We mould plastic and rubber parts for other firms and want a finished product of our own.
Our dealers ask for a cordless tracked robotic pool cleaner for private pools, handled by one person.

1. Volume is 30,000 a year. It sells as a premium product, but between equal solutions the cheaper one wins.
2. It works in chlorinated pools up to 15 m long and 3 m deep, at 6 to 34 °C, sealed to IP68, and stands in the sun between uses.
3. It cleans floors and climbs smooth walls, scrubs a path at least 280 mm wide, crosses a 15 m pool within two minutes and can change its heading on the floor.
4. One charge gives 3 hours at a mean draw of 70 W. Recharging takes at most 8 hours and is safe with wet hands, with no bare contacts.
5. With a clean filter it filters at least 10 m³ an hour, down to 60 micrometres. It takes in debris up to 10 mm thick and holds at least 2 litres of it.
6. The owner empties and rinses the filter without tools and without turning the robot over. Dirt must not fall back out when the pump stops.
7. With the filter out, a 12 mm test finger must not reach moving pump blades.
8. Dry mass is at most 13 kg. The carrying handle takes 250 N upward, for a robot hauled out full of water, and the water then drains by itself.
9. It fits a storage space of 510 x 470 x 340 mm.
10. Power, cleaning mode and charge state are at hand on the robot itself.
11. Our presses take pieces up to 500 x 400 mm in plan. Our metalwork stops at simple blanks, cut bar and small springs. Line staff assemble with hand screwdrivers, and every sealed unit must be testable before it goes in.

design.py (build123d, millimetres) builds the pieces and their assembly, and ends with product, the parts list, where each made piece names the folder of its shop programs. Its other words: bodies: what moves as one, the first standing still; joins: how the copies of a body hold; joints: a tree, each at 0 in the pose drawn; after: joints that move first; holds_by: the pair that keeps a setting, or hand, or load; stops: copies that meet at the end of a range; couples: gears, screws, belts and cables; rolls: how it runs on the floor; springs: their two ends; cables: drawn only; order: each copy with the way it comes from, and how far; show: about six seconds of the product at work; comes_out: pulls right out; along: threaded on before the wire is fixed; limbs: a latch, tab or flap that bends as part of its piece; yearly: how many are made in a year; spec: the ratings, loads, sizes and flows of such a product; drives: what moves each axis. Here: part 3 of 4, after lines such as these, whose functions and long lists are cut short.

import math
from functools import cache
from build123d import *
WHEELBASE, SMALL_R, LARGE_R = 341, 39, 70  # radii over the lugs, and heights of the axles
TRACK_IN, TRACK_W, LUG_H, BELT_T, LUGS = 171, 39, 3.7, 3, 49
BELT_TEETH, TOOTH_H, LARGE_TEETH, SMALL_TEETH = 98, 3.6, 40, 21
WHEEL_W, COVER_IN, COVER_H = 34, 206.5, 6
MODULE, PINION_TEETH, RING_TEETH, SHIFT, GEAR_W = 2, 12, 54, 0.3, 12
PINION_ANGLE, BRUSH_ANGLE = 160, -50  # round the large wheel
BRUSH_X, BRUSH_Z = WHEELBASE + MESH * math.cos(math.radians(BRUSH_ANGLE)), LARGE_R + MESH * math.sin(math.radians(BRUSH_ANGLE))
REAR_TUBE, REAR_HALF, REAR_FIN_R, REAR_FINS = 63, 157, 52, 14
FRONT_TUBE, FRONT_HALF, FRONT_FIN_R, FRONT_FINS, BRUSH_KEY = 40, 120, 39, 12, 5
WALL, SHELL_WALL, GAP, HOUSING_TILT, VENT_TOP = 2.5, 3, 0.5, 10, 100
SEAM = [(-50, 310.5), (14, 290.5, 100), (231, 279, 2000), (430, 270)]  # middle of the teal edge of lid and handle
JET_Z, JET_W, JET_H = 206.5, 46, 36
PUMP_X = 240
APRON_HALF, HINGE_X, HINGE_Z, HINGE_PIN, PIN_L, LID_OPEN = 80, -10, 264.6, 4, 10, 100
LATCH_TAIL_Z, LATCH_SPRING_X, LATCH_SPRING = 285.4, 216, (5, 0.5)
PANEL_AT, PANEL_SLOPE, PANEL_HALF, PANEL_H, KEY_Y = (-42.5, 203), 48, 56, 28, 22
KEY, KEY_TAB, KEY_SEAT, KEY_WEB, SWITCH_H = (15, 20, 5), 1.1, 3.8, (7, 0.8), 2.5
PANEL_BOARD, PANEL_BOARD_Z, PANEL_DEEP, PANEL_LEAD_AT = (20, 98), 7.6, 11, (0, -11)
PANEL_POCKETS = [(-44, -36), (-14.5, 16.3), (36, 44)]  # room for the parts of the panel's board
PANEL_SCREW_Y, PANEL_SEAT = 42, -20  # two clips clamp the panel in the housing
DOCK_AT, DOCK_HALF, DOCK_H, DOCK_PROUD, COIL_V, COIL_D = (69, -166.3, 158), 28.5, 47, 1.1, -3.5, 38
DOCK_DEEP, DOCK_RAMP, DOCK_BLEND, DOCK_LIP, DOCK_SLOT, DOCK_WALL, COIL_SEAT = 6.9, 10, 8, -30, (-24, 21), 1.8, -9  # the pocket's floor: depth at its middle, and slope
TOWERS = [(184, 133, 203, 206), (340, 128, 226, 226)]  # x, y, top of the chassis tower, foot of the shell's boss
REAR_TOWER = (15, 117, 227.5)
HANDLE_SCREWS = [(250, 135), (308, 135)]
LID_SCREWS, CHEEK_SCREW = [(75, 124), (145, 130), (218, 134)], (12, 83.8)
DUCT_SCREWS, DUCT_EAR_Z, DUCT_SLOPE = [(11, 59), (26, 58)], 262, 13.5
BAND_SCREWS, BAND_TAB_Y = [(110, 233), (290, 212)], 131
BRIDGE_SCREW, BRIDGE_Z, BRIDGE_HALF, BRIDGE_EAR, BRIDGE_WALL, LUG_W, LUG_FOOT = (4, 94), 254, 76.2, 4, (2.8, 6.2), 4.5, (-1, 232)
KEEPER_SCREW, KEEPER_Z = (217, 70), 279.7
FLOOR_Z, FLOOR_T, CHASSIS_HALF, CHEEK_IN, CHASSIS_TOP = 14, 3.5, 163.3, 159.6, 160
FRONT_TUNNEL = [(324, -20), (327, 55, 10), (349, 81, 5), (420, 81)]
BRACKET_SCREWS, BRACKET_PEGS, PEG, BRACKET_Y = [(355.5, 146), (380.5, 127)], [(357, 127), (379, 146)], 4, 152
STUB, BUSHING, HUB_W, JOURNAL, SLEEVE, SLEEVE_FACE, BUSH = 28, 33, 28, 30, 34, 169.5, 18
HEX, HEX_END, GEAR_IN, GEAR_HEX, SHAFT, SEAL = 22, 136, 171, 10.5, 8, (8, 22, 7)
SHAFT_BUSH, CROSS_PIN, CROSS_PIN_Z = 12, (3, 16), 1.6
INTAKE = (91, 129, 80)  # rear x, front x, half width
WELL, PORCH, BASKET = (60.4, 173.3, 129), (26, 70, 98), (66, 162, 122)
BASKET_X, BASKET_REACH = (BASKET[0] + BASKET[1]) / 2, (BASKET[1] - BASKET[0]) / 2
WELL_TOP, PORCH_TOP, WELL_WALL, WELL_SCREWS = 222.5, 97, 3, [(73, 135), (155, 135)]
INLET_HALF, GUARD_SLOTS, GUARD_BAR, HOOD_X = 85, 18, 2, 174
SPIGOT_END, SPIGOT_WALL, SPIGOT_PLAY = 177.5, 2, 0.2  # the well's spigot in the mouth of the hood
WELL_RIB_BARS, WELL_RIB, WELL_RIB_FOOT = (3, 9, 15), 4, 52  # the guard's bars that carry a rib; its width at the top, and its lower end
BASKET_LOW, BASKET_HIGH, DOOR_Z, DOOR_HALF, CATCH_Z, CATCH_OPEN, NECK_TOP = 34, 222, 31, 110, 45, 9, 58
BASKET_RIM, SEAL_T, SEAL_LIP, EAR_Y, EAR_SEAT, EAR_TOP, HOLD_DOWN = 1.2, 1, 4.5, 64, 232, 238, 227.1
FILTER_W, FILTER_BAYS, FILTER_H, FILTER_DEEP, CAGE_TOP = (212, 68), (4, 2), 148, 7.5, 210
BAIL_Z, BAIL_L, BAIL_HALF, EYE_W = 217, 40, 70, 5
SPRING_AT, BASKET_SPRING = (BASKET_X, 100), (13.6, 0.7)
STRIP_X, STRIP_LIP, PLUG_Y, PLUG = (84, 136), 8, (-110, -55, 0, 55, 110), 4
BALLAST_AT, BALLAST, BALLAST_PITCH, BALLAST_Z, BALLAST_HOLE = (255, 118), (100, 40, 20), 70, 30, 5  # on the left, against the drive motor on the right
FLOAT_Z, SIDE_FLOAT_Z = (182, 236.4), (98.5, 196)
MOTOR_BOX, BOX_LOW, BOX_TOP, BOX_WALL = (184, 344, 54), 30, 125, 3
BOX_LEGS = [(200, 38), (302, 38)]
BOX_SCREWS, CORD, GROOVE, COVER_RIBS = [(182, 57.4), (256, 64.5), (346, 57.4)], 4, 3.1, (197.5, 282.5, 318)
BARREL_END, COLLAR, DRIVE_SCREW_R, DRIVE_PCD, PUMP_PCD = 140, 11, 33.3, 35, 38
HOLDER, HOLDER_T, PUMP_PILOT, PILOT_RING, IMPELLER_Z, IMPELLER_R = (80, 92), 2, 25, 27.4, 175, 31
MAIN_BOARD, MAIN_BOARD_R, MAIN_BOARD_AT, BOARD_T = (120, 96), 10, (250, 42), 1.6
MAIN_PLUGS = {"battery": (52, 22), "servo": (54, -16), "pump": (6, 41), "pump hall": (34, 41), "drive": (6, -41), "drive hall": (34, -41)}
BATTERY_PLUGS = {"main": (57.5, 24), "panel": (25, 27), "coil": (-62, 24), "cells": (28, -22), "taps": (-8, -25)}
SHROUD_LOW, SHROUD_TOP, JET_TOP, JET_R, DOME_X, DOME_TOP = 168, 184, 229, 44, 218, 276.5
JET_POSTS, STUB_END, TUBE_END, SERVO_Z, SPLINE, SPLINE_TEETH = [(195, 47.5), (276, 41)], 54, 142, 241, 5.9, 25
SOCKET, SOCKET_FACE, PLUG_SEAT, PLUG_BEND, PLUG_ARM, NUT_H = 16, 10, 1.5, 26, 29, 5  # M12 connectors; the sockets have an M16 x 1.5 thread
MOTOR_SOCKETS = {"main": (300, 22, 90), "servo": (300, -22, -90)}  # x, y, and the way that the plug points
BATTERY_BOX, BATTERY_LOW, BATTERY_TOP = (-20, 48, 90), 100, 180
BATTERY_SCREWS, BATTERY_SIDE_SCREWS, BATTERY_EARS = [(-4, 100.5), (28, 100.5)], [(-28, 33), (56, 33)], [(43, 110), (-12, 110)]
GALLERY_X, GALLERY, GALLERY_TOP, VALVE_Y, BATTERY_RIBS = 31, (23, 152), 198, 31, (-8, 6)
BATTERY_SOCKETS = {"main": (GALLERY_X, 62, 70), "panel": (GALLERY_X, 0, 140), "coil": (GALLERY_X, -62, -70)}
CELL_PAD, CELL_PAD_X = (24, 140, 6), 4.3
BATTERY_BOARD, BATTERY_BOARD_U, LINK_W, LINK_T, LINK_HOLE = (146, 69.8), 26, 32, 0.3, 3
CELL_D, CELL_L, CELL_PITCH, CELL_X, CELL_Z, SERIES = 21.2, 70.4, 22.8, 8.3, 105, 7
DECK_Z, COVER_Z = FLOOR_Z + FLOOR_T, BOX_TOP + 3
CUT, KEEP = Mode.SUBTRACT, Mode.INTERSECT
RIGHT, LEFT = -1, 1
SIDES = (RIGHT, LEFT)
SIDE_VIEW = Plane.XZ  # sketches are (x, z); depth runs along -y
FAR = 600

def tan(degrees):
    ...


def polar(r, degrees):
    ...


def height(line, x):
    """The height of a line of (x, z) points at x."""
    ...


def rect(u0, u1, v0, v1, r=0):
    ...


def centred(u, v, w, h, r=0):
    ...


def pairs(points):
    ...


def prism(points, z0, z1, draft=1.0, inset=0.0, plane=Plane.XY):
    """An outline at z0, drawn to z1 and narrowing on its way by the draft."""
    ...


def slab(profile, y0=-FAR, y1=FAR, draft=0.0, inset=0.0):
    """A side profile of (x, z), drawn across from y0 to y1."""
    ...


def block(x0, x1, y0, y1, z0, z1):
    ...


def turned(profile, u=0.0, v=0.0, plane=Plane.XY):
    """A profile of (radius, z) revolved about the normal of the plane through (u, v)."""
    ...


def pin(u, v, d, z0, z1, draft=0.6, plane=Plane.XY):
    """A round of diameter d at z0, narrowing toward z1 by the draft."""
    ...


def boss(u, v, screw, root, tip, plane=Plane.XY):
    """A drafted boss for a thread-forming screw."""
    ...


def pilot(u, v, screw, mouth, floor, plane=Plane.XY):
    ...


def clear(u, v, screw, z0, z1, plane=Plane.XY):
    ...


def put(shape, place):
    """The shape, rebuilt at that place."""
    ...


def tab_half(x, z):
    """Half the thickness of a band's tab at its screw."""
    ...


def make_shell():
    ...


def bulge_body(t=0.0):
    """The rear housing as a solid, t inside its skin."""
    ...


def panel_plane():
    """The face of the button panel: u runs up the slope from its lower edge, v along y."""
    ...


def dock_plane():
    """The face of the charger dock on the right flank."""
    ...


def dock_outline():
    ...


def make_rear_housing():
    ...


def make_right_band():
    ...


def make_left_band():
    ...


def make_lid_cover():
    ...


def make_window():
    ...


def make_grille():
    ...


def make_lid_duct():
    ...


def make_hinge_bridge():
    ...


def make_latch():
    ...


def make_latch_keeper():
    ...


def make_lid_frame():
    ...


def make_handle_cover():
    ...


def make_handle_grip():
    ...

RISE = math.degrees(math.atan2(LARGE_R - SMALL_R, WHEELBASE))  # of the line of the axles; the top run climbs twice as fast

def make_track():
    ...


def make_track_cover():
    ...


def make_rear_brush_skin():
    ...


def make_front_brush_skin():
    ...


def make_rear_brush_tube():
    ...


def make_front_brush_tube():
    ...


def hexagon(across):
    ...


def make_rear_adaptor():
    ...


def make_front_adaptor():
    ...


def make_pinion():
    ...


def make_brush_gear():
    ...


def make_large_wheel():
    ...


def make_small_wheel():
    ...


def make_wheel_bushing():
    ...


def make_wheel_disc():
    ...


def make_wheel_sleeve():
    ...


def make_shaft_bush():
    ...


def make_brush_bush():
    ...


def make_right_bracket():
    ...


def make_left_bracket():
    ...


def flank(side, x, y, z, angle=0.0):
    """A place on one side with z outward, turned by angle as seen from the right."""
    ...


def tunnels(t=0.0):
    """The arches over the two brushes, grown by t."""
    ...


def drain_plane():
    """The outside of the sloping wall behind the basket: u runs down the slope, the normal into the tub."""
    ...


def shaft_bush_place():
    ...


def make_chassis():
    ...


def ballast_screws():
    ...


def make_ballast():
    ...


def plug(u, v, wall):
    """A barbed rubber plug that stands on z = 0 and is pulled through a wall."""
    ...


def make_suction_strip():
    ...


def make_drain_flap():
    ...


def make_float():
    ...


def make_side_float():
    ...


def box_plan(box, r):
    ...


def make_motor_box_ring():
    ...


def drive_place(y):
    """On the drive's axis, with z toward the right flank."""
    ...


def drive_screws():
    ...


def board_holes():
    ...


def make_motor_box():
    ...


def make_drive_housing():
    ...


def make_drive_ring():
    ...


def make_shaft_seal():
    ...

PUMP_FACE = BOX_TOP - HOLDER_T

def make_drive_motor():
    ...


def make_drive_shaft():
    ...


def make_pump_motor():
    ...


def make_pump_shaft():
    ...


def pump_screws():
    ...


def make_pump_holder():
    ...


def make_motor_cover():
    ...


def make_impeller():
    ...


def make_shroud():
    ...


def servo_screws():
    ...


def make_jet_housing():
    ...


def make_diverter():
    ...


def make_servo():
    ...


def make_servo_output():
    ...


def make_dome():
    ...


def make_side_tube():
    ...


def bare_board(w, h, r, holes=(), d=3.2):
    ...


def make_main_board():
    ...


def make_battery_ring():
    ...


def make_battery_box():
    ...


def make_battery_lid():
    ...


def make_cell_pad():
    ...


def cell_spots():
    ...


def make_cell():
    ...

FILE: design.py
@cache
def make_cell_holder():
    half = (SERIES - 1) * CELL_PITCH / 2
    with BuildPart() as holder:  # z = 0 on the cells' ends
        add([pin(u, v, CELL_D + 3.4, 0, 6, 1.5) for u, v in cell_spots()])
        add([pin(u, v, CELL_D + 0.4, 6, 0, 1) for u, v in cell_spots()], mode=CUT)
        add([prism(rect(-22.5, -18.5, -half - 3, half + 3), -2, 0, 0), prism(rect(18.5, BATTERY_BOARD_U + 3.6, -half - 8, half + 8), -2, 0, 0)])
        add(block(BATTERY_BOARD_U + BOARD_T, FAR, -half - 1, half + 1, -2, 0), mode=CUT)  # the way of the board's plugs
        add([prism(centred(BATTERY_BOARD_U + 0.8, v, 5.6, 5), 0, 2.8, 1).cut(block(BATTERY_BOARD_U - 0.1, BATTERY_BOARD_U + BOARD_T + 0.1, v - way * 3, v + way * 0.6, 0, 4)) for way in SIDES for v in [way * (BATTERY_BOARD[0] / 2 - 0.5)]])
    return holder.part


def cell_link(length):
    with BuildPart() as link:
        with BuildSketch():
            RectangleRounded(LINK_W, length, 2)
            Circle(LINK_HOLE / 2, mode=CUT)
        extrude(amount=LINK_T)
    return link.part


def make_cell_link():
    return cell_link(LINK_W)


def make_end_link():
    return cell_link(LINK_W - CELL_PITCH)


def make_battery_board():
    x, y = BATTERY_PLUGS["cells"]
    return bare_board(*BATTERY_BOARD, 1, [(x + side * 2.7, y) for side in SIDES], 1.75)  # holes for the two leads of the pack


def panel_keys():
    return [centred(PANEL_H / 2, side * KEY_Y, *KEY) for side in SIDES]


def panel_lights():
    """(u, v, height, width) of three battery bars, the mode lights, and two status lights."""
    middle = PANEL_H / 2
    return [(middle + k * 5, 0, 2.2, 9) for k in (-1, 0, 1)] + [(middle + k * 5.5, -42, 2.6, 2.6) for k in (-1, 0, 1)] + [(middle + 5, 42, 2.2, 7), (middle - 5, 42, 2.6, 2.6)]


def panel_openings():
    return panel_keys() + [centred(u, v, h, w, 1) for u, v, h, w in panel_lights()]


def panel_box():
    return centred(PANEL_H / 2, 0, PANEL_BOARD[0] + 3.6, PANEL_BOARD[1] + 3.6, 3)

@cache
def make_panel_face():
    with BuildPart() as face:
        add(prism(rect(0, PANEL_H, -PANEL_HALF, PANEL_HALF, 2), -2, 0, 0))
        add(prism(panel_box(), -2, -PANEL_DEEP, 0.6, -0.1))
        add(prism(panel_box(), -PANEL_DEEP, -2, 0.6, 1.5), mode=CUT)
        add([prism(opening, -3, 1, 0, -0.15) for opening in panel_openings()], mode=CUT)
    return face.part


@cache
def make_keypad():
    middle, (web, thick) = PANEL_H / 2, KEY_WEB
    with BuildPart() as mat:  # a solid slab that lies on the board, which bears the water's pressure; only its lights are seen
        add(prism(panel_box(), -2, -PANEL_BOARD_Z, 0, 1.7))
        add([prism(light, -2, 0.1, 0) for light in panel_openings()[2:]])
        add(prism(panel_box(), -2, -1.3, 0, 1.8).cut(prism(panel_box(), -2, -1.3, 0, 3)))  # sealing bead, squeezed by the face
        add([prism(rect(middle - 7, middle + 7, *ends, 1), -PANEL_BOARD_Z, 1.5 - PANEL_BOARD_Z, 0) for ends in PANEL_POCKETS], mode=CUT)
        for v in (-KEY_Y, KEY_Y):  # water reaches behind the key, so that at 3 m only this small web is loaded: 1.1 N in all, against a switch of 2.6 N
            add([prism(centred(middle, v, KEY[0] + 0.6, KEY[1] + 3.2, 4), -2, -KEY_SEAT, 0), pin(middle, v, web, -PANEL_BOARD_Z, -KEY_SEAT - thick, 0)], mode=CUT)
            add(pin(middle, v, 2.5, -KEY_SEAT, SWITCH_H + 0.3 - PANEL_BOARD_Z))  # 0.3 mm free over the switch
    return mat.part


@cache
def make_key():
    plan, foot = centred(0, 0, *KEY), -2 - KEY_TAB
    with BuildPart() as key:  # two tabs keep it behind the face; its skirt ends its stroke after 0.7 mm
        add([prism(plan, foot, 1, 0.6), prism(centred(0, 0, 6, KEY[1] + 2.6, 1), foot, -2, 0)])
        add(prism(plan, foot, -0.6, 1, 1.4), mode=CUT)
        add(pin(0, 0, 2.6, -0.6, -KEY_SEAT))
    return key.part


def make_panel_board():
    return bare_board(*PANEL_BOARD, 1.5)


@cache
def make_panel_back():
    with BuildPart() as back:
        add([prism(panel_box(), -PANEL_DEEP - 2, -PANEL_DEEP, 0), prism(panel_box(), -PANEL_DEEP, -PANEL_BOARD_Z - BOARD_T, 0, 1.7).cut(prism(panel_box(), -PANEL_DEEP, 0, 0, 3.2))])
        add(pin(PANEL_H / 2, PANEL_LEAD_AT[1], 8, -PANEL_DEEP - 1, -PANEL_DEEP - 4))
        add(pin(PANEL_H / 2, PANEL_LEAD_AT[1], 4.2, 0, -20, 0), mode=CUT)  # the lead is potted in here
        add([boss(PANEL_H / 2, side * PANEL_SCREW_Y, 2.9, -PANEL_DEEP - 1, PANEL_SEAT) for side in SIDES])
        add([pilot(PANEL_H / 2, side * PANEL_SCREW_Y, 2.9, PANEL_SEAT, -PANEL_DEEP - 1.4) for side in SIDES], mode=CUT)
    return back.part


@cache
def make_panel_clip():
    leg = PANEL_HALF - 2 - PANEL_SCREW_Y
    with BuildPart() as clip:  # its leg bears on the inside of the rear housing
        add([prism(rect(-6, 6, -5, leg + 1.4, 1), PANEL_SEAT - WALL, PANEL_SEAT, 0), prism(centred(0, leg, 11.6, 2.6, 0.8), PANEL_SEAT, -2 - SHELL_WALL, 1)])
        add(clear(0, 0, 2.9, PANEL_SEAT - WALL - 1, PANEL_SEAT + 1), mode=CUT)
    return clip.part


def dock_screws():
    return [(side * 17, 18) for side in SIDES]


def dock_ramp():
    """The floor of the dock's pocket, which runs out at the top."""
    return dock_plane().location * Pos(Z=-DOCK_DEEP) * Rot(X=DOCK_RAMP)


def on_ramp(shape):
    """A shape of the robot, as seen from the dock's ramp."""
    return put(shape, dock_ramp().inverse())


def under_dock_face(rise=0.0):
    return put(block(-FAR, FAR, -FAR, FAR, -FAR, DOCK_PROUD + rise), dock_ramp().inverse() * dock_plane().location)


def dock_plan():
    """The dock's outline, as seen square to its ramp."""
    run, rise = polar(1, DOCK_RAMP)
    return [(u, v * run + (DOCK_DEEP + DOCK_PROUD) * rise, r) for u, v, r in dock_outline()]


def dock_trough(t=0.0):
    """The pocket's section with its two blends, t outside its face."""
    half = DOCK_HALF - 4.4
    return slab([(-half, 0, DOCK_BLEND), (half, 0, DOCK_BLEND), (half + 0.5, 22), (-half - 0.5, 22)], -70, 70, inset=-t)


def dock_drain():
    """The room behind the dock's lip and the slot above it, through which the pocket drains inward."""
    slot, half = DOCK_SLOT
    behind_lip = prism(dock_plan(), -4, 20, 0.6, 3.7) & prism(rect(-50, 50, -60, DOCK_LIP), -4, 20, 0.6, -0.22) & under_dock_face(-1.2)
    return behind_lip.fuse(prism(rect(-half, half, DOCK_LIP - 1, slot), -4, 8, 0.6))


def dock_ribs(low=-DOCK_WALL):
    """The profile of the four ribs in the slot, which keep the charger's plug from getting behind the lip."""
    top = DOCK_SLOT[0] + 1
    return prism([(top, low), (top, 0), (DOCK_LIP + 0.6, 6), (DOCK_LIP, 13), (-DOCK_H, 16), (-DOCK_H, low)], -DOCK_HALF, DOCK_HALF, 0, plane=Plane.YZ)


@cache
def make_charger_dock():
    plan, lip = dock_plan(), block(-50, 50, -60, DOCK_LIP, -4, 20)
    ribs = [dock_ribs() & prism(centred(u, -40, 1.8, 50), 17, -4, 0.6) for u in (-14.4, -4.8, 4.8, 14.4)]
    with BuildPart() as dock:  # z = 0 on the ramp
        add((prism(plan, -2, 20, 0) & under_dock_face(0.7)).cut(on_ramp(bulge_body())))
        add(prism(plan, 20, -DOCK_WALL - 0.2, 0.6, 1.8) & under_dock_face(0.7) & dock_trough(DOCK_WALL + 0.6).fuse(lip))
        add(block(-50, 50, DOCK_LIP + 25, 60, -4, 30).cut(under_dock_face()), mode=CUT)  # the lip and its two cheeks stand out
        add(dock_trough().cut(lip, *ribs), mode=CUT)
        add(dock_drain().cut(*ribs), mode=CUT)
        add([prism(centred(0, v, 22, 1.2), -3, 1, 0) for v in (COIL_V + 10, COIL_V - 11)], mode=CUT)
        add(pin(0, COIL_V, 6, -1, 1, 10))
        add([boss(u, v, 2.9, -1, COIL_SEAT) for u, v in dock_screws()])
        add([pilot(u, v, 2.9, COIL_SEAT, -1.2) for u, v in dock_screws()], mode=CUT)
    return dock.part


@cache
def make_coil_carrier():
    v = dock_screws()[0][1]
    with BuildPart() as carrier:  # clamps the dock in the housing's wall
        add([prism(centred(0, v, 2 * DOCK_HALF + 10, 16, 2), COIL_SEAT - WALL, COIL_SEAT, 0), pin(0, COIL_V, COIL_D + 4, COIL_SEAT - WALL, COIL_SEAT + 3, 1)])
        add([prism(centred(side * (DOCK_HALF + 3.5), v, 2.8, 12), COIL_SEAT, 10, 0.6) for side in SIDES])
        add(on_ramp(bulge_body(SHELL_WALL)), mode=KEEP)
        add([pin(0, COIL_V, COIL_D + 0.4, COIL_SEAT, COIL_SEAT + 4, 0), *[clear(u, v, 2.9, COIL_SEAT - 4, COIL_SEAT + 1) for u, v in dock_screws()]], mode=CUT)
    return carrier.part


def make_charging_coil():
    with BuildPart() as coil:  # coil, ferrite and holding magnet, potted
        Cylinder(COIL_D / 2, 7, align=(Align.CENTER, Align.CENTER, Align.MIN))
        chamfer(coil.edges().filter_by(GeomType.CIRCLE), 0.8)
    return coil.part


# ---------------------------------------------------------------- filter well and basket
# The water's way: floor slot, non-return flap, coarse mesh, pleats, filter well, shroud, impeller, diverter, and the top jet or a side jet.

BASKET_DRAFT = 0.6
GUARD_IN = SPIGOT_PLAY + SPIGOT_WALL
GUARD_HALF = INLET_HALF - GUARD_IN
DOOR_AXIS = (BASKET[0] + 8, DOOR_Z - 0.8)


def well_body(t=0.0):
    """The filter well as a solid, t inside its skin, with the porch that covers the drain."""
    return prism(box_plan(WELL, 12), WELL_TOP - t, DECK_Z - t, -0.6, t).fuse(prism(box_plan(PORCH, 4), PORCH_TOP - t, DECK_Z - t, -0.6, t))


def well_window(y0=-GUARD_HALF, y1=GUARD_HALF):
    return prism(rect(y0, y1, COVER_Z + GUARD_IN, SHROUD_TOP - WALL - GUARD_IN, 1), WELL[1] + 5, WELL[1] - 5, 0.6, plane=Plane.YZ)


def well_spigot():
    """Reaches into the hood, so that the joint stays shut when the suction draws the well's wall in."""
    roof = SHROUD_TOP - WALL
    foot = INLET_HALF + (roof - COVER_Z) * tan(0.6)
    mouth = [(-foot, COVER_Z, 1), (foot, COVER_Z, 1), (INLET_HALF, roof, 1), (-INLET_HALF, roof, 1)]
    return prism(mouth, HOOD_X - 1, SPIGOT_END, 0.6, SPIGOT_PLAY, Plane.YZ)


@cache
def make_filter_well():
    mouth, play = box_plan(BASKET, 8), -BASKET_RIM - SEAL_T - 0.3
    pitch = (2 * GUARD_HALF + GUARD_BAR) / GUARD_SLOTS
    slots = [well_window(k * pitch - GUARD_HALF, (k + 1) * pitch - GUARD_HALF - GUARD_BAR) for k in range(GUARD_SLOTS)]  # under 8 mm wide: they keep fingers from the impeller
    bars = [k * pitch - GUARD_HALF - GUARD_BAR / 2 for k in WELL_RIB_BARS]
    ribs = [prism(rect(BASKET[1] - play, WELL[1] + 5, y - WELL_RIB / 2, y + WELL_RIB / 2), WELL_TOP - WELL_WALL, WELL_RIB_FOOT, 0.5) for y in bars]
    with BuildPart() as well:
        add([well_body(), well_spigot(), *[boss(x, y, 4.2, DECK_Z, DECK_Z + 14) for x, y in pairs(WELL_SCREWS)]])
        add([well_body(WELL_WALL), tunnels(FLOOR_T + 0.1)[0], *slots, *[pilot(x, y, 4.2, DECK_Z, DECK_Z + 11.5) for x, y in pairs(WELL_SCREWS)]], mode=CUT)
        add([prism(mouth, WELL_TOP - WELL_WALL - 1, WELL_TOP, 0, play), prism(mouth, WELL_TOP - 0.5, WELL_TOP, -45, play)], mode=CUT)
        add([rib & well_body(WELL_WALL) for rib in ribs])  # they back the long panel when the filter is dirty
    return well.part


@cache
def make_basket_seal():
    plan, low, top = box_plan(BASKET, 8), BASKET_HIGH - WALL, BASKET_HIGH + SEAL_T
    with BuildPart() as seal:  # stretched over the basket's rim; its lip lies on the filter well, and the suction draws it tight
        add([prism(plan, low - SEAL_T, top, 0, -BASKET_RIM - SEAL_T), prism(plan, WELL_TOP - 0.4, top, 0, -SEAL_LIP)])
        add([prism(plan, low - SEAL_T, top, 0, -0.1), prism(plan, low, BASKET_HIGH, 0, 0.1 - BASKET_RIM)], mode=CUT)
    return seal.part


def basket_body(t=0.0):
    return prism(box_plan(BASKET, 8), BASKET_HIGH + t, BASKET_LOW + t, BASKET_DRAFT, t - t * tan(BASKET_DRAFT))


def basket_walls():
    """The place of the front panel and of the two side panels, with z outward and y up, and each one's width."""
    middle = (BASKET_LOW + BASKET_HIGH) / 2
    lean = (BASKET_HIGH - middle) * tan(BASKET_DRAFT)
    return [(Pos(BASKET_X, 0, middle) * Rot(Z=a) * Pos(0, lean - (BASKET_REACH if a % 180 else BASKET[2])) * Rot(X=90 + BASKET_DRAFT), FILTER_W[a % 180 == 0]) for a in (90, 0, 180)]


def ear_places():
    """Where the cover catches in the frame: on the inside of the rim, with y outward."""
    return [Pos(BASKET_X) * Rot(Z=a) * Pos(u, BASKET_REACH - WALL) for a in (90, 270) for u in (-EAR_Y, EAR_Y)]


def ear_windows():
    return [put(block(-6.5, 6.5, 0, WALL + 1, EAR_SEAT - 5.5, EAR_SEAT + 0.1), place) for place in ear_places()]


def basket_windows():
    return [put(prism(centred(0, 0, w, FILTER_H, 2), -4, 2, 0), place) for place, w in basket_walls()]


@cache
def make_basket_frame():
    x, z = DOOR_AXIS
    with BuildPart() as frame:
        add([basket_body(), prism(box_plan(BASKET, 8), BASKET_HIGH - WALL, BASKET_HIGH, 0, -BASKET_RIM)])
        add([slab([(x - 4, z - 4, 3.9), (x + 4, z - 4, 3.9), (x + 4, BASKET_LOW + 1), (x - 4, BASKET_LOW + 1)], side * (DOOR_HALF + 0.3), side * (DOOR_HALF + 0.3 + EYE_W)) for side in SIDES])
        add(slab([(BASKET[1] - 3, CATCH_Z), (BASKET[1] - 0.3, CATCH_Z), (BASKET[1] - 0.3, CATCH_Z - 1.5), (BASKET[1] - 3, CATCH_Z - 6)], -12, 12))
        add([basket_body(WALL), prism(box_plan(BASKET, 8), BASKET_LOW - 1, BASKET_LOW + 4, 0, 17)], mode=CUT)
        add([put(prism(rect(-11, 11, 0, WALL), BASKET_HIGH, EAR_TOP, 0.6), place) for place in ear_places()])
        add(prism(rect(BASKET[1] - WALL, BASKET[1], -12, 12), BASKET_HIGH, HOLD_DOWN, 0.6))  # the shut lid's duct holds the basket down by this lug
        add([*basket_windows(), *ear_windows(), pin(x, z, HINGE_PIN - 0.06, -130, 130, 0, SIDE_VIEW)], mode=CUT)
    return frame.part


def panel_bars(w, bays):
    return [w * (k / bays - 0.5) for k in range(1, bays)]


def barb_places(w, bays):
    """A barb at each end of each bar of a filter panel, with y outward."""
    return [Rot(Z=a) * Pos(u, FILTER_H / 2) for a in (0, 180) for u in panel_bars(w, bays)] + [Rot(Z=a) * Pos(0, w / 2) for a in (90, 270)]


def barb_notches(w, bays):
    return [put(prism(rect(-5, 5, -0.13, 3), -WALL - 0.15, 2, -1), place) for place in barb_places(w, bays)]


def filter_panel(w, bays):
    opening, field = centred(0, 0, w, FILTER_H, 2), centred(0, 0, w - 4, FILTER_H - 4)
    barb = prism([(-0.5, -WALL - 0.15), (0.6, -WALL - 0.15), (0.6, -WALL - 0.7), (-0.5, 0.3 - FILTER_DEEP)], -5, 5, 0, plane=Plane.YZ)
    with BuildPart() as panel:  # its skirt closes the ends of the pleats
        add([prism(opening, 0, 1.5, 0, -2.5), prism(opening, 0, -FILTER_DEEP, 0.6, 0.1)])
        add([prism(field, 0, 2, 0), prism(field, 0, -FILTER_DEEP, -0.6)], mode=CUT)
        add([block(u - 1.2, u + 1.2, 1 - FILTER_H / 2, FILTER_H / 2 - 1, 0, 1.5) for u in panel_bars(w, bays)] + [block(1 - w / 2, w / 2 - 1, -1.2, 1.2, 0, 1.5)])
        add([put(barb, place) for place in barb_places(w, bays)])
        add(barb_notches(w, bays), mode=CUT)
    return panel.part


def pleats(w):
    count = round(w / 9)
    step, start = (w - 4) / count, 2 - w / 2
    wave = [(start + step * (k + part), z) for k in range(count) for part, z in ((0, 0), (0.1, 0), (0.5, -6.5), (0.9, 0))] + [(-start, 0)]
    wave = [p for k, p in enumerate(wave) if k % 4 or k in (0, len(wave) - 1)]
    with BuildPart() as pack:
        add(slab(wave + [(u, z - 0.9) for u, z in wave[::-1]], 2 - FILTER_H / 2, FILTER_H / 2 - 2))
    return pack.part


def make_long_panel():
    return filter_panel(FILTER_W[0], FILTER_BAYS[0])


def make_short_panel():
    return filter_panel(FILTER_W[1], FILTER_BAYS[1])


def make_long_pleats():
    return pleats(FILTER_W[0])


def make_short_pleats():
    return pleats(FILTER_W[1])


def cage_body(t=0.0, past=0.0):
    return prism(box_plan(BASKET, 20), CAGE_TOP + past, BASKET_LOW + WALL - past, BASKET_DRAFT, 10.5 + t - past * tan(BASKET_DRAFT))


def cage_windows():
    rows = [(BASKET_LOW + 12, 121), (127, CAGE_TOP - 10)]
    return ([block(BASKET_X + end * (BASKET_REACH - 17.5), BASKET_X + end * (BASKET_REACH - 7.5), y - 22, y + 22, *row) for end in SIDES for y in (-75, -25, 25, 75) for row in rows]
            + [block(BASKET_X + end * 3, BASKET_X + end * (BASKET_REACH - 23.5), side * 105, side * 114, *row) for end in SIDES for side in SIDES for row in rows])


@cache
def make_inner_basket():
    with BuildPart() as cage:
        add([cage_body(), prism(box_plan(BASKET, 8), CAGE_TOP - 2, CAGE_TOP, 0, 3)])
        add(cage_body(2, 1), mode=CUT)
        add(cage_windows(), mode=CUT)
    return cage.part


def make_coarse_mesh():
    with BuildPart() as mesh:
        add(cage_body(2, -2))
        add(cage_body(2.3, 1), mode=CUT)
    return mesh.part


def flap_plugs():
    return [(INTAKE[0] + 4.5, y) for y in (-55, 0, 55)]


def neck(t=0.0):
    return prism(rect(INTAKE[0], INTAKE[1], -INTAKE[2], INTAKE[2], 3), DOOR_Z - t, NECK_TOP - t, 1, t - WALL)


@cache
def make_basket_door():
    (x, z), top, front = DOOR_AXIS, BASKET_LOW - 0.1, BASKET[1] - 1.6
    arm = front + 1.5
    with BuildPart() as door:
        add([prism(rect(x, front - 0.4, -DOOR_HALF, DOOR_HALF, 1), DOOR_Z, top, 0), neck()])
        slot = rect(INTAKE[0], INTAKE[1], -INTAKE[2], INTAKE[2], 3)
        add(prism(slot, DOOR_Z, DOOR_Z - 4, 1, -4.8).cut(prism(slot, DOOR_Z, DOOR_Z - 4, -3, -2.9)))  # a skirt round the chassis's neck, onto which the suction pulls the door
        add([pin(x, z, 7.2, side * DOOR_HALF, side * (DOOR_HALF - EYE_W - 2), 0, SIDE_VIEW) for side in SIDES])
        add([slab([(x - 3.75, DOOR_Z), (x - 3.68, z - 7), (x - 1.3, z - 7), (x + 1, DOOR_Z)], side * DOOR_HALF, side * (DOOR_HALF - 16)) for side in SIDES])  # heels that stop it open
        add(slab([(front - 4, DOOR_Z), (arm + 1.8, DOOR_Z), (arm + 1.4, CATCH_Z + 4.5), (arm + 0.1, CATCH_Z + 4.5), (front + 0.1, CATCH_Z + 1), (front + 0.1, CATCH_Z + 0.1), (arm, CATCH_Z + 0.1), (arm, top), (front - 4, top)], -11, 11))  # sprung catch
        add([neck(WALL), block(front - 0.4, arm, -8, 8, DOOR_Z, top), block(front - 0.4, arm, -11, -8, CATCH_Z, CATCH_Z + 8), block(front - 0.4, arm, 8, 11, CATCH_Z, CATCH_Z + 8)], mode=CUT)
        add([prism(rect(INTAKE[0] + 10, INTAKE[1] - 1, 1 - INTAKE[2], INTAKE[2] - 1, 3), NECK_TOP - 4, NECK_TOP + 1, 0), *[pin(u, v, PLUG + 0.2, NECK_TOP - 4, NECK_TOP + 1, 0) for u, v in flap_plugs()]], mode=CUT)
        add([pin(x, z, HINGE_PIN + 0.2, side * DOOR_HALF, side * (DOOR_HALF - EYE_W), 0, SIDE_VIEW) for side in SIDES], mode=CUT)
    return door.part


@cache
def make_intake_flap():
    with BuildPart() as flap:  # drawn upside down
        add(prism(rect(INTAKE[0] - 1, INTAKE[1] + 1.5, -INTAKE[2] - 1.5, INTAKE[2] + 1.5, 3), -1.5, 0, 0))
        add([plug(u, v, WALL) for u, v in flap_plugs()])
    return flap.part


@cache
def make_basket_cover():
    top, play, eye = CAGE_TOP + WALL, -0.35, BAIL_HALF - EYE_W - 0.3
    catch = [(play - 2.1, CAGE_TOP), (play, CAGE_TOP), (play, EAR_SEAT - 5), (0.85, EAR_SEAT - 0.7), (0.85, EAR_SEAT), (play, EAR_SEAT), (play, EAR_TOP + 4), (play - 1.65, EAR_TOP + 4)]
    with BuildPart() as cover:  # lies on the inner basket; pinch the four catches to take it off
        add(prism(box_plan(BASKET, 8), CAGE_TOP, top, 0, WALL - play))
        add([put(prism(catch, -7, 7, 0, plane=Plane.YZ) & prism(rect(-6, 6, -5, 5), CAGE_TOP, EAR_TOP + 4, 0.6), place) for place in ear_places()])
        add([slab([(BASKET_X - 4.2, top), (BASKET_X + 4.2, top), (BASKET_X + 4.1, BAIL_Z + 4.1, 4), (BASKET_X - 4.1, BAIL_Z + 4.1, 4)]) & prism(rect(0, FAR, side * eye, side * (eye - EYE_W)), top, BASKET_HIGH, 0.6) for side in SIDES])
        add(pin(BASKET_X, BAIL_Z, HINGE_PIN + 0.2, -FAR, FAR, 0, SIDE_VIEW), mode=CUT)
    return cover.part


@cache
def make_basket_handle():
    half, foot = BAIL_HALF, BAIL_Z - CAGE_TOP - WALL
    with BuildPart() as bail:  # folded down; its axis is y
        add(prism(rect(-BAIL_L, 20, -half, half, 14), -1.5, 1.5, 0).cut(prism(rect(12 - BAIL_L, 40, EYE_W - half, half - EYE_W, 8), -2, 2, 0), block(0, 50, -FAR, FAR, -2, 2)))
        add([pin(0, 0, 8, side * half, side * (half - EYE_W), 0, SIDE_VIEW) for side in SIDES])
        add([prism(centred(1.5 - BAIL_L, 0, 3, 2 * half - 32, 1), 0, way * foot, 2) for way in SIDES])
        add(pin(0, 0, HINGE_PIN - 0.06, -FAR, FAR, 0, SIDE_VIEW), mode=CUT)
    return bail.part


def coil_spring(outer, wire, length):
    with BuildPart() as spring:
        add(turned(rect(outer / 2 - wire, outer / 2, 0, length)))
    return spring.part


def make_basket_spring():
    return coil_spring(*BASKET_SPRING, DOOR_Z - FLOOR_Z - FLOOR_T)


def make_latch_spring():
    return coil_spring(*LATCH_SPRING, LATCH_TAIL_Z - KEEPER_Z)


# ---------------------------------------------------------------- standard parts

def tapping(d, length):
    """A pan head thread-forming screw for plastics."""
    with BuildPart() as screw:
        add(turned([(0, -length), (0.1 * d, -length), (d / 2, 0.8 * d - length), (d / 2, 0), (0.95 * d, 0), (0.95 * d, 0.48 * d), (0.62 * d, 0.83 * d), (0, 0.83 * d)]))
        add([block(-0.4 * d, 0.4 * d, -0.1 * d, 0.1 * d, 0.35 * d, d), block(-0.1 * d, 0.1 * d, -0.4 * d, 0.4 * d, 0.35 * d, d)], mode=CUT)
    return screw.part


def pan_screw(d, length):
    """ISO 7045."""
    head, high = {3: (5.6, 2.4), 4: (8, 3.1)}[d]
    with BuildPart() as screw:
        add(turned([(0, -length), (0.39 * d, -length), (d / 2, 0.12 * d - length), (d / 2, 0), (head / 2, 0), (head / 2, 0.45 * high), (0.31 * head, high), (0, high)]))
        add([block(-0.4 * d, 0.4 * d, -0.1 * d, 0.1 * d, 0.35 * d, d), block(-0.1 * d, 0.1 * d, -0.4 * d, 0.4 * d, 0.35 * d, d)], mode=CUT)
    return screw.part


def dowel_pin(d, length):
    with BuildPart() as dowel:
        Cylinder(d / 2, length, align=(Align.CENTER, Align.CENTER, Align.MIN))
        chamfer(dowel.edges().filter_by(GeomType.CIRCLE), d / 10)
    return dowel.part


def make_hinge_pin():
    with BuildPart() as dowel:  # ISO 8745: the raised edges of its three grooves bite into the first eye, and the plain half is the pivot
        add(dowel_pin(HINGE_PIN, PIN_L))
        with PolarLocations(HINGE_PIN / 2, 3):
            Box(0.6, 0.6, PIN_L, rotation=(0, 0, 45), mode=CUT)
    return dowel.part


def make_drive_pin():
    return dowel_pin(*CROSS_PIN)


def make_gear_washer():
    with BuildPart() as washer:
        add(turned(rect(2.15, 6, 0, 1)))
    return washer.part


def bulkhead(tail):
    """The flange and M16 x 1.5 thread of a fitting that is put through a wall from inside; z = 0 on the flange's seat."""
    return turned([(0, -tail), (SOCKET / 2, -tail), (SOCKET / 2, -3), (10, -3), (10, 0), (SOCKET / 2, 0), (SOCKET / 2, SOCKET_FACE - 0.4), (SOCKET / 2 - 0.4, SOCKET_FACE), (0, SOCKET_FACE)])


def make_socket():
    with BuildPart() as socket:  # M12, IEC 61076-2
        add(bulkhead(9))
        add(pin(0, 0, 12, 1, SOCKET_FACE, 0), mode=CUT)
        add(pin(0, 0, 8.4, 1, SOCKET_FACE - 0.5, 0))
    return socket.part


def make_plug():
    arm = Plane((0, 0, PLUG_BEND), z_dir=(1, 0, 0))
    with BuildPart() as plug:  # M12, angled, moulded onto its lead, which leaves along x
        add(turned([(0, 0), (5.6, 0), (6, 0.4), (6, SOCKET_FACE - PLUG_SEAT), (7.5, SOCKET_FACE - PLUG_SEAT), (7.5, 18), (6.2, 18), (6.2, PLUG_BEND + 4.5), (4.5, PLUG_BEND + 6.2), (0, PLUG_BEND + 6.2)]))
        add(turned([(0, 0), (5.5, 0), (5.5, PLUG_ARM - 10), (4.2, PLUG_ARM), (0, PLUG_ARM)], plane=arm))
        add(pin(0, 0, 8.7, 0, 9, 0), mode=CUT)
    return plug.part


def make_socket_nut():
    with BuildPart() as nut:
        add(prism(hexagon(22), 0, NUT_H, 0))
        add(pin(0, 0, SOCKET, 0, NUT_H, 0), mode=CUT)
    return nut.part


def make_relief_valve():
    with BuildPart() as valve:  # lets the gas of a failing cell out; the water outside presses its disc shut
        add(bulkhead(4))
        add([pin(0, 0, 10, -4, SOCKET_FACE - 3, 0), pin(0, 0, 12, SOCKET_FACE - 1, SOCKET_FACE, 0)], mode=CUT)
    return valve.part


# ---------------------------------------------------------------- where everything goes

HERE, OVER = Location(), Rot(180, 0, 0)
SMALL_TURN = RISE - 5 * 360 / SMALL_TEETH  # in mesh with both tracks
LARGE_TURN = {RIGHT: 0, LEFT: 2 * RISE}
PINION_TURN, BRUSH_TURN = (a * (1 - RING_TEETH / PINION_TEETH) for a in (PINION_ANGLE, BRUSH_ANGLE))
PANEL, DOCK = panel_plane().location, dock_ramp()
PANEL_CARD = PANEL * Pos(PANEL_H / 2, 0, -PANEL_BOARD_Z - BOARD_T)
PANEL_CLIPS = [PANEL * Pos(PANEL_H / 2, side * PANEL_SCREW_Y) * Rot(Z=90 - 90 * side) for side in SIDES]
MAIN_CARD = Pos(MAIN_BOARD_AT[0], 0, MAIN_BOARD_AT[1])
BATTERY_CARD = Plane((CELL_X + BATTERY_BOARD_U, 0, CELL_Z + CELL_L / 2), x_dir=(0, 1, 0), z_dir=(1, 0, 0)).location
PUMP_MOTOR, DRIVE_MOTOR = Pos(PUMP_X, 0, PUMP_FACE), drive_place(BARREL_END)
CROSS_PIN_PLACE = drive_place(GEAR_IN + CROSS_PIN_Z) * Rot(Z=PINION_TURN) * Rot(X=90) * Pos(Z=-CROSS_PIN[1] / 2)


def heads_up(points, z=None):
    return [Pos(p[0], p[1], p[2] if z is None else z) for p in points]


def heads_down(points, z=None):
    return [place * OVER for place in heads_up(points, z)]


SOCKETS = {"battery main": (*BATTERY_SOCKETS["main"], GALLERY_TOP), "motor main": (*MOTOR_SOCKETS["main"], BOX_TOP), "panel": (*BATTERY_SOCKETS["panel"], GALLERY_TOP),
           "coil": (*BATTERY_SOCKETS["coil"], GALLERY_TOP), "servo": (*MOTOR_SOCKETS["servo"], BOX_TOP)}
VALVE = Pos(GALLERY_X, VALVE_Y, GALLERY_TOP)


def socket_places(*names, rise=0.0):
    return [Pos(x, y, z + rise) * Rot(Z=way) for x, y, way, z in (SOCKETS[name] for name in names)]


def cell_places():
    """Seven pairs in series: every second pair stands on its head."""
    return [Pos(CELL_X + u, v, CELL_Z + CELL_L * (k // 2 % 2)) * Rot(180 * (k // 2 % 2), 0, 0) for k, (u, v) in enumerate(cell_spots())]


def link_place(k, top):
    return Pos(CELL_X, (k - SERIES // 2) * CELL_PITCH, CELL_Z + (CELL_L if top else -LINK_T))


def pin_places():
    lid = [flank(s, HINGE_X, APRON_HALF - PIN_L, HINGE_Z) for s in SIDES]
    door = [flank(s, DOOR_AXIS[0], DOOR_HALF + 0.3 + EYE_W, DOOR_AXIS[1]) * OVER for s in SIDES]
    return lid + door + [flank(s, BASKET_X, BAIL_HALF, BAIL_Z) * OVER for s in SIDES]


if __name__ == "__main__":
    short, medium, long, stout = tapping(4.2, 13), tapping(4.2, 16), tapping(4.2, 19), tapping(4.8, 16)
    small, slim = tapping(2.9, 9.5), tapping(2.9, 13)
    cell, link, end_link, seal, dowel = make_cell(), make_cell_link(), make_end_link(), make_shaft_seal(), make_hinge_pin()
    socket, lead_plug, nut = make_socket(), make_plug(), make_socket_nut()
    m3, m4, m4_long, basket_spring = pan_screw(3, 8), pan_screw(4, 8), pan_screw(4, 12), make_basket_spring()
    short_panel, short_pleats = make_short_panel(), make_short_pleats()
    walls = [place for place, _ in basket_walls()]
    assembly = Compound(children=[
        HERE * make_chassis(),  # Chassis-1
        HERE * make_shell(),  # Shell-1
        HERE * make_rear_housing(),  # Rear housing-1
        HERE * make_right_band(),  # Right band-1
        HERE * make_left_band(),  # Left band-1
        HERE * make_handle_cover(),  # Handle cover-1
        HERE * make_handle_grip(),  # Handle grip-1
        HERE * make_lid_cover(),  # Lid cover-1
        HERE * make_lid_frame(),  # Lid frame-1
        HERE * make_window(),  # Window-1
        HERE * make_grille(),  # Grille-1
        HERE * make_lid_duct(),  # Lid duct-1
        HERE * make_hinge_bridge(),  # Hinge bridge-1
        HERE * make_latch(),  # Latch-1
        HERE * make_latch_keeper(),  # Latch keeper-1
        Pos(LATCH_SPRING_X, 0, KEEPER_Z) * make_latch_spring(),  # Latch spring-1
        *[place * dowel for place in pin_places()],  # Hinge pin
        *[flank(s, 0, TRACK_IN, SMALL_R, RISE) * make_track() for s in SIDES],  # Track
        *[flank(s, 0, COVER_IN, SMALL_R, RISE) * make_track_cover() for s in SIDES],  # Track cover
        *[flank(s, WHEELBASE, TRACK_IN, LARGE_R, LARGE_TURN[s]) * make_large_wheel() for s in SIDES],  # Large wheel
        *[flank(s, WHEELBASE, TRACK_IN, LARGE_R) * make_wheel_bushing() for s in SIDES],  # Wheel bushing
        *[flank(s, WHEELBASE, TRACK_IN + HUB_W + 0.4, LARGE_R) * make_wheel_disc() for s in SIDES],  # Wheel disc
        *[flank(s, 0, TRACK_IN, SMALL_R, SMALL_TURN) * make_small_wheel() for s in SIDES],  # Small wheel
        *[flank(s, 0, SLEEVE_FACE, SMALL_R, 90) * make_wheel_sleeve() for s in SIDES],  # Wheel sleeve
        *[flank(s, 0, REAR_HALF - 2, SMALL_R, SMALL_TURN) * make_rear_adaptor() for s in SIDES],  # Rear adaptor
        flank(RIGHT, 0, 0, SMALL_R, SMALL_TURN) * make_rear_brush_tube(),  # Rear brush tube-1
        flank(RIGHT, 0, 0, SMALL_R, SMALL_TURN) * make_rear_brush_skin(),  # Rear brush skin-1
        flank(RIGHT, BRUSH_X, 0, BRUSH_Z, BRUSH_TURN + BRUSH_KEY) * make_front_brush_tube(),  # Front brush tube-1
        flank(RIGHT, BRUSH_X, 0, BRUSH_Z, BRUSH_TURN + BRUSH_KEY) * make_front_brush_skin(),  # Front brush skin-1
        *[flank(s, BRUSH_X, FRONT_HALF - 2, BRUSH_Z, BRUSH_TURN + BRUSH_KEY) * make_front_adaptor() for s in SIDES],  # Front adaptor
        *[flank(s, BRUSH_X, BRACKET_Y + 6, BRUSH_Z, 90) * make_brush_bush() for s in SIDES],  # Brush bush
        HERE * make_right_bracket(),  # Right bracket-1
        HERE * make_left_bracket(),  # Left bracket-1
        flank(RIGHT, BRUSH_X, GEAR_IN, BRUSH_Z, BRUSH_TURN) * make_brush_gear(),  # Brush gear-1
        flank(RIGHT, BRUSH_X, GEAR_IN + GEAR_W, BRUSH_Z) * make_gear_washer(),  # Gear washer-1
        drive_place(GEAR_IN) * Rot(Z=PINION_TURN) * make_pinion(),  # Pinion-1
        CROSS_PIN_PLACE * make_drive_pin(),  # Drive pin-1
        shaft_bush_place() * make_shaft_bush(),  # Shaft bush-1
        *[Pos(x, 0, FLOOR_Z) * Rot(Z=180 * k) * make_suction_strip() for k, x in enumerate(STRIP_X)],  # Suction strip
        drain_plane().location * make_drain_flap(),  # Drain flap-1
        Pos(*BALLAST_AT, BALLAST_Z) * make_ballast(),  # Ballast-1
        HERE * make_float(),  # Float-1
        *[Pos(Z=sum(SIDE_FLOAT_Z) / 2) * turn * make_side_float() for turn in (OVER, HERE)],  # Side float

        *[place * basket_spring for place in heads_up(pairs([SPRING_AT]), DECK_Z)],  # Basket spring
        HERE * make_motor_box(),  # Motor box-1
        Pos(Z=BOX_TOP - GROOVE) * make_motor_box_ring(),  # Motor box O-ring-1
        HERE * make_motor_cover(),  # Motor cover-1
        MAIN_CARD * make_main_board(),  # Main board-1
        drive_place(MOTOR_BOX[2]) * make_drive_housing(),  # Drive housing-1
        drive_place(MOTOR_BOX[2]) * make_drive_ring(),  # Drive O-ring-1
        DRIVE_MOTOR * make_drive_motor(),  # Drive motor-1
        DRIVE_MOTOR * Rot(Z=PINION_TURN) * make_drive_shaft(),  # Drive shaft-1
        PUMP_MOTOR * make_pump_motor(),  # Pump motor-1
        PUMP_MOTOR * make_pump_shaft(),  # Pump shaft-1
        PUMP_MOTOR * make_pump_holder(),  # Pump holder-1
        *[place * Pos(Z=k * SEAL[2]) * seal for place in (DRIVE_MOTOR * Pos(Z=3), Pos(PUMP_X, 0, COVER_Z)) for k in range(2)],  # Shaft seal
        Pos(PUMP_X, 0, IMPELLER_Z) * make_impeller(),  # Impeller-1
        HERE * make_shroud(),  # Shroud-1
        HERE * make_jet_housing(),  # Jet housing-1
        Pos(PUMP_X) * make_diverter(),  # Diverter-1
        Pos(PUMP_X, 0, SERVO_Z) * make_servo(),  # Servo-1
        Pos(PUMP_X, 0, SERVO_Z) * make_servo_output(),  # Servo output-1
        HERE * make_dome(),  # Dome-1
        *[Pos(PUMP_X, 0, JET_Z) * Rot(Z=90 - 90 * s) * make_side_tube() for s in SIDES],  # Side tube
        *[place * socket for place in socket_places("battery main", "motor main")],  # Power socket
        *[place * socket for place in socket_places("panel")],  # Panel socket
        *[place * socket for place in socket_places("coil", "servo")],  # Three-pin socket
        *[place * lead_plug for place in socket_places("battery main", "motor main", rise=PLUG_SEAT)],  # Power plug
        *[place * lead_plug for place in socket_places("panel", rise=PLUG_SEAT)],  # Panel plug
        *[place * lead_plug for place in socket_places("coil", "servo", rise=PLUG_SEAT)],  # Three-pin plug
        VALVE * make_relief_valve(),  # Relief valve-1
        *[place * Pos(Z=BOX_WALL) * nut for place in [*socket_places("motor main", "servo", "battery main", "panel", "coil"), VALVE]],  # Socket nut
        HERE * make_battery_box(),  # Battery box-1
        Pos(Z=BATTERY_TOP - GROOVE) * make_battery_ring(),  # Battery O-ring-1
        HERE * make_battery_lid(),  # Battery lid-1
        Pos(CELL_PAD_X, 0, CELL_Z + CELL_L + LINK_T) * make_cell_pad(),  # Cell pad-1
        *[place * make_cell_holder() for place in (Pos(CELL_X, 0, CELL_Z), Pos(CELL_X, 0, CELL_Z + CELL_L) * OVER)],  # Cell holder
        *[place * cell for place in cell_places()],  # Cell
        *[link_place(k + 0.5, k % 2 == 0) * link for k in range(SERIES - 1)],  # Cell link
        *[link_place(k, k > 0) * end_link for k in (0, SERIES - 1)],  # End link
        BATTERY_CARD * make_battery_board(),  # Battery board-1
        PANEL * make_panel_face(),  # Panel face-1
        PANEL * make_keypad(),  # Keypad-1
        *[PANEL * Pos(PANEL_H / 2, side * KEY_Y) * make_key() for side in SIDES],  # Key
        PANEL_CARD * make_panel_board(),  # Panel board-1
        PANEL * make_panel_back(),  # Panel back-1
        *[place * make_panel_clip() for place in PANEL_CLIPS],  # Panel clip
        DOCK * make_charger_dock(),  # Charger dock-1
        DOCK * make_coil_carrier(),  # Coil carrier-1
        DOCK * Pos(0, COIL_V, COIL_SEAT) * make_charging_coil(),  # Charging coil-1
        HERE * make_filter_well(),  # Filter well-1
        HERE * make_basket_frame(),  # Basket frame-1
        HERE * make_basket_seal(),  # Basket seal-1
        HERE * make_basket_cover(),  # Basket cover-1
        HERE * make_basket_door(),  # Basket door-1
        Pos(Z=NECK_TOP) * OVER * make_intake_flap(),  # Intake flap-1
        HERE * make_inner_basket(),  # Inner basket-1
        HERE * make_coarse_mesh(),  # Coarse mesh-1
        Pos(BASKET_X, 0, BAIL_Z) * make_basket_handle(),  # Basket handle-1
        walls[0] * make_long_panel(),  # Long panel-1
        *[place * short_panel for place in walls[1:]],  # Short panel
        walls[0] * make_long_pleats(),  # Long pleats-1
        *[place * short_pleats for place in walls[1:]],  # Short pleats
        *[place * stout for place in heads_down([(x, y, top - 3) for x, y, top, _ in pairs(TOWERS)])],  # Shell screw
        *[flank(s, WHEELBASE, TRACK_IN + HUB_W + 0.4 + WALL, LARGE_R) * stout for s in SIDES],  # Wheel screw
        *[flank(s, 0, HEX_END + 3, SMALL_R) * medium for s in SIDES],  # Axle screw
        *[place * short for place in heads_down(pairs(WELL_SCREWS), FLOOR_Z)],  # Well screw
        *[place * short for place in heads_down(pairs(BRACKET_SCREWS), FRONT_TUNNEL[-1][1] - 3)],  # Bracket screw
        flank(RIGHT, BRUSH_X, GEAR_IN + GEAR_W + 1, BRUSH_Z) * short,  # Gear screw-1
        *[place * tapping(4.2, 32) for place in heads_up(ballast_screws(), BALLAST_Z + BALLAST[2])],  # Ballast screw
        *[place * short for place in heads_down(pairs(BOX_LEGS), DECK_Z)],  # Leg screw
        *[place * short for place in heads_up(pairs(BOX_SCREWS), COVER_Z) + heads_up(pairs(BATTERY_SCREWS), BATTERY_TOP + 3)],  # Box screw
        *[place * small for place in heads_up(pairs(BATTERY_SIDE_SCREWS), BATTERY_TOP + 3)],  # Side screw
        *[drive_place(MOTOR_BOX[2]) * Pos(u, v, COLLAR + 3) * short for u, v in drive_screws()],  # Drive screw
        *[place * medium for place in heads_up(pairs(JET_POSTS), JET_TOP + WALL)],  # Jet screw
        *[place * short for place in heads_up(pairs(BATTERY_EARS), BATTERY_TOP)],  # Battery screw
        *[place * short for place in heads_up(pairs([REAR_TOWER]), REAR_TOWER[2] + 3)],  # Housing screw
        *[place * long for place in heads_down([(x, y, height(SEAM, x) - 7) for x, y in pairs(HANDLE_SCREWS)])],  # Handle screw
        *[place * short for place in heads_down(pairs([BRIDGE_SCREW]), BRIDGE_Z - BRIDGE_EAR)],  # Bridge screw
        *[place * slim for place in heads_down([(x, y, height(SEAM, x) - 2.9) for x, y in pairs(LID_SCREWS)])],  # Lid screw
        *[place * small for place in heads_down(pairs([CHEEK_SCREW]), height(SEAM, CHEEK_SCREW[0]) - 2.9)],  # Cheek screw
        *[place * small for place in heads_down(pairs(DUCT_SCREWS), DUCT_EAR_Z)],  # Duct screw
        *[place * small for place in heads_down(pairs([KEEPER_SCREW]), KEEPER_Z - WALL)],  # Keeper screw
        *[flank(s, x, BAND_TAB_Y + 1.2 - tab_half(x, z), z) * OVER * small for s in SIDES for x, z in BAND_SCREWS],  # Band screw
        *[DOCK * Pos(u, v, COIL_SEAT - WALL) * OVER * small for u, v in dock_screws()],  # Dock screw
        *[place * Pos(Z=PANEL_SEAT - WALL) * OVER * small for place in PANEL_CLIPS],  # Panel screw
        *[place * small for place in heads_up(servo_screws(), SERVO_Z)],  # Servo screw
        *[MAIN_CARD * Pos(u, v, BOARD_T) * small for u, v in board_holes()],  # Board screw
        *[DRIVE_MOTOR * Pos(*polar(DRIVE_PCD / 2, 45 + 90 * k), 3) * m3 for k in range(4)],  # Sealing screw
        Pos(PUMP_X, 0, JET_TOP - WALL - 4.6) * OVER * m3,  # Diverter screw-1
        *[Pos(PUMP_X + u, v, COVER_Z) * m4_long for u, v in pump_screws()],  # Pump screw
        *[place * m4 for place in (drive_place(GEAR_IN + GEAR_W), Pos(PUMP_X, 0, IMPELLER_Z + 11))],  # Shaft screw
    ])


def copies(name, first, last=None):
    """Name-1 to Name-first, or Name-first to Name-last."""
    return [f"{name}-{k}" for k in (range(first, last + 1) if last else range(1, first + 1))]


def moulded(material, finish, *names, **more):
    return {name: {"folder": name.lower().replace(" ", "_"), "material": material, "finish": finish, **more} for name in names}


def bought(what, *names, **more):
    return {name: {"bought": what, **more} for name in names}


def thread(male, d, pitch, u, v, z0, z1):
    return {"male": male, "d": d, "pitch": pitch, "from": [u, v, z0], "to": [u, v, z1]}


def step(names, way=None, travel=300):
    """One step of the order; way is a direction, or a list of straight moves from the piece's place outward."""
    names = [names] if isinstance(names, str) else names
    if way is None:
        return {"put": names}
    return {"put": names, "path": [list(move) for move in way]} if isinstance(way, list) else {"put": names, "from": list(way), "travel": travel}


def wrapped(name):
    return {"put": [name], "in_place": "wound"}


def each_side(name, travel=120):
    return [step(f"{name}-1", FROM_RIGHT, travel), step(f"{name}-2", FROM_LEFT, travel)]


def group(name, way, *steps):
    return [{"group": name, "steps": list(steps)}, step(f"@{name}", way)]


def spot(place, *point):
    return list((place * Pos(*point)).position)


def lead(d, *points, finish="black rubber"):
    """A cable through (point, direction) pairs on the frame."""
    return {"d": d, "finish": finish, "through": [["frame", list(point), list(way)] for point, way in points]}


def plug_end(name, way=1):
    """Where a lead leaves its plug (way 1) or enters it (way -1)."""
    place, = socket_places(name, rise=PLUG_SEAT)
    return spot(place, PLUG_ARM, 0, PLUG_BEND), tuple(Plane(place).x_dir * way)


def pigtail(name, header, *points):
    """The wires from a socket's tail to their plug on a board, with slack enough to plug them while the lid is off."""
    place, = socket_places(name)
    return lead(2.5, (spot(place, 0, 0, -9), BELOW), *points, (header, BELOW), finish="red plastic")


def gallery_pigtail(name, header, turn, way):
    """A pigtail that runs along the battery lid's gallery, turns at y = turn, and comes back to its header."""
    x, y, _ = end = spot(BATTERY_CARD, *BATTERY_PLUGS[header], 6.7)
    start, low = SOCKETS[name][1], BATTERY_TOP + 1
    return pigtail(name, end, ((GALLERY_X - 2, start + 9 * way, low), (-0.4, way, 0)), ((x - 18, turn - 9 * way, low), (0, way, 0)), ((x - 9, turn, low + 1), (1, 0, 0.1)), ((x - 0.5, turn - 9 * way, low + 2), (0, -way, 0)),
                   ((x - 0.5, y + 9 * way, low + 2), (0, -way, 0)), ((x, y, low - 7), BELOW))


def pump_lead(u, y, plug):
    """A lead of the pump motor, looped so that the cover can be laid beside the box."""
    x, _, z = end = spot(MAIN_CARD, *MAIN_PLUGS[plug], 9)
    return lead(3, (spot(PUMP_MOTOR, u, 22.5, -53.5), FROM_LEFT), ((PUMP_X - 20, y, z + 18), (-1, 0, 0.1)), ((PUMP_X - 38, y, z + 35), ABOVE), ((PUMP_X - 20, y, z + 52), (1, 0, 0)), ((x - 18, y, z + 52), (1, 0, 0)), ((x, y, z + 32), BELOW), (end, BELOW), finish="red plastic")


def cell_lead(d, k, top, pads, shift):
    """A wire from a cell link to its pad on the back of the battery board."""
    x, y, z = link_place(k, top).position
    past, inward = y if k % 1 else y + math.copysign(15, y), -1 if top else 1
    start = ((x + LINK_W / 2 - 2, y, z + LINK_T / 2), (1, 0, 0) if k % 1 else (0, math.copysign(1, y), 0))
    return lead(d, start, ((x + 17.6, past, z + 4 * inward), (0, 0, inward)), ((x + 24, y, z + 16 * inward), (0, 0, inward)), (spot(BATTERY_CARD, pads[0] + shift, pads[1], 0), (1, 0, 0)), finish="red plastic")


ABOVE, BELOW, FROM_RIGHT, FROM_LEFT = (0, 0, 1), (0, 0, -1), (0, -1, 0), (0, 1, 0)
PANEL_OUT, PANEL_IN = tuple(panel_plane().z_dir), tuple(-panel_plane().z_dir)
DOCK_OUT, DOCK_IN = tuple(Plane(DOCK).z_dir), tuple(-Plane(DOCK).z_dir)
WALL_OUT = [tuple(Plane(place).z_dir) for place, _ in basket_walls()]
NAVY, TEAL, SLATE, BLACK, WHITE = "#1f2a3d plastic", "#4fcbd2 plastic", "#363d4a plastic", "black plastic", "white plastic"
STAINLESS = {"finish": "stainless steel", "material": "stainless steel 316"}
DRIVE_UNIT = "brushless planetary gear motor 42 mm, 24 V 18 W, 1:36, 110 rpm, 1.6 N m, Hall sensors as encoder"
PUMP_UNIT = "brushless motor 57 mm, 24 V 45 W, 2800 rpm, 0.15 N m, two ball bearings, Hall sensors as encoder"
SERVO_UNIT = "sealed low-profile servo IP68, 6 V, 2 N m, 180 deg, with potentiometer"
ACROSS = [0, 1, 0]
PANELS = ["Long panel-1", *copies("Short panel", 2)]
PLEATS = ["Long pleats-1", *copies("Short pleats", 2)]
SOCKET_THREAD = thread(True, SOCKET, 1.5, 0, 0, 0, SOCKET_FACE)
SOCKET_MORE = {"grams": 10, "threads": [SOCKET_THREAD, thread(False, 12, 1, 0, 0, SOCKET_FACE, 1)], "material": "PA6-GF30", "finish": BLACK}
PLUG_MORE = {"grams": 10, "threads": [thread(True, 12, 1, 0, 0, 0, SOCKET_FACE - PLUG_SEAT)], "material": "TPU", "finish": BLACK}

product = {
    "name": "Cordless tracked robotic pool cleaner",
    "yearly": 30000,
    "pieces": {
        **moulded("ASA", NAVY, "Shell", "Rear housing", "Handle cover", "Lid cover", "Latch keeper", "Right bracket", "Left bracket"),
        **moulded("ASA", TEAL, "Right band", "Left band", "Handle grip", "Lid frame", "Grille", "Latch", "Charger dock", "Dome"),
        **moulded("PBT-GF30", NAVY, "Hinge bridge"),
        **moulded("ASA", SLATE, "Track cover", "Lid duct"),
        **moulded("ABS", "#161c28 plastic", "Chassis"),
        **moulded("ABS", BLACK, "Rear adaptor", "Shroud", "Jet housing", "Side tube", "Coil carrier", "Panel clip", "Cell holder"),
        **moulded("PC", "clear", "Window"),
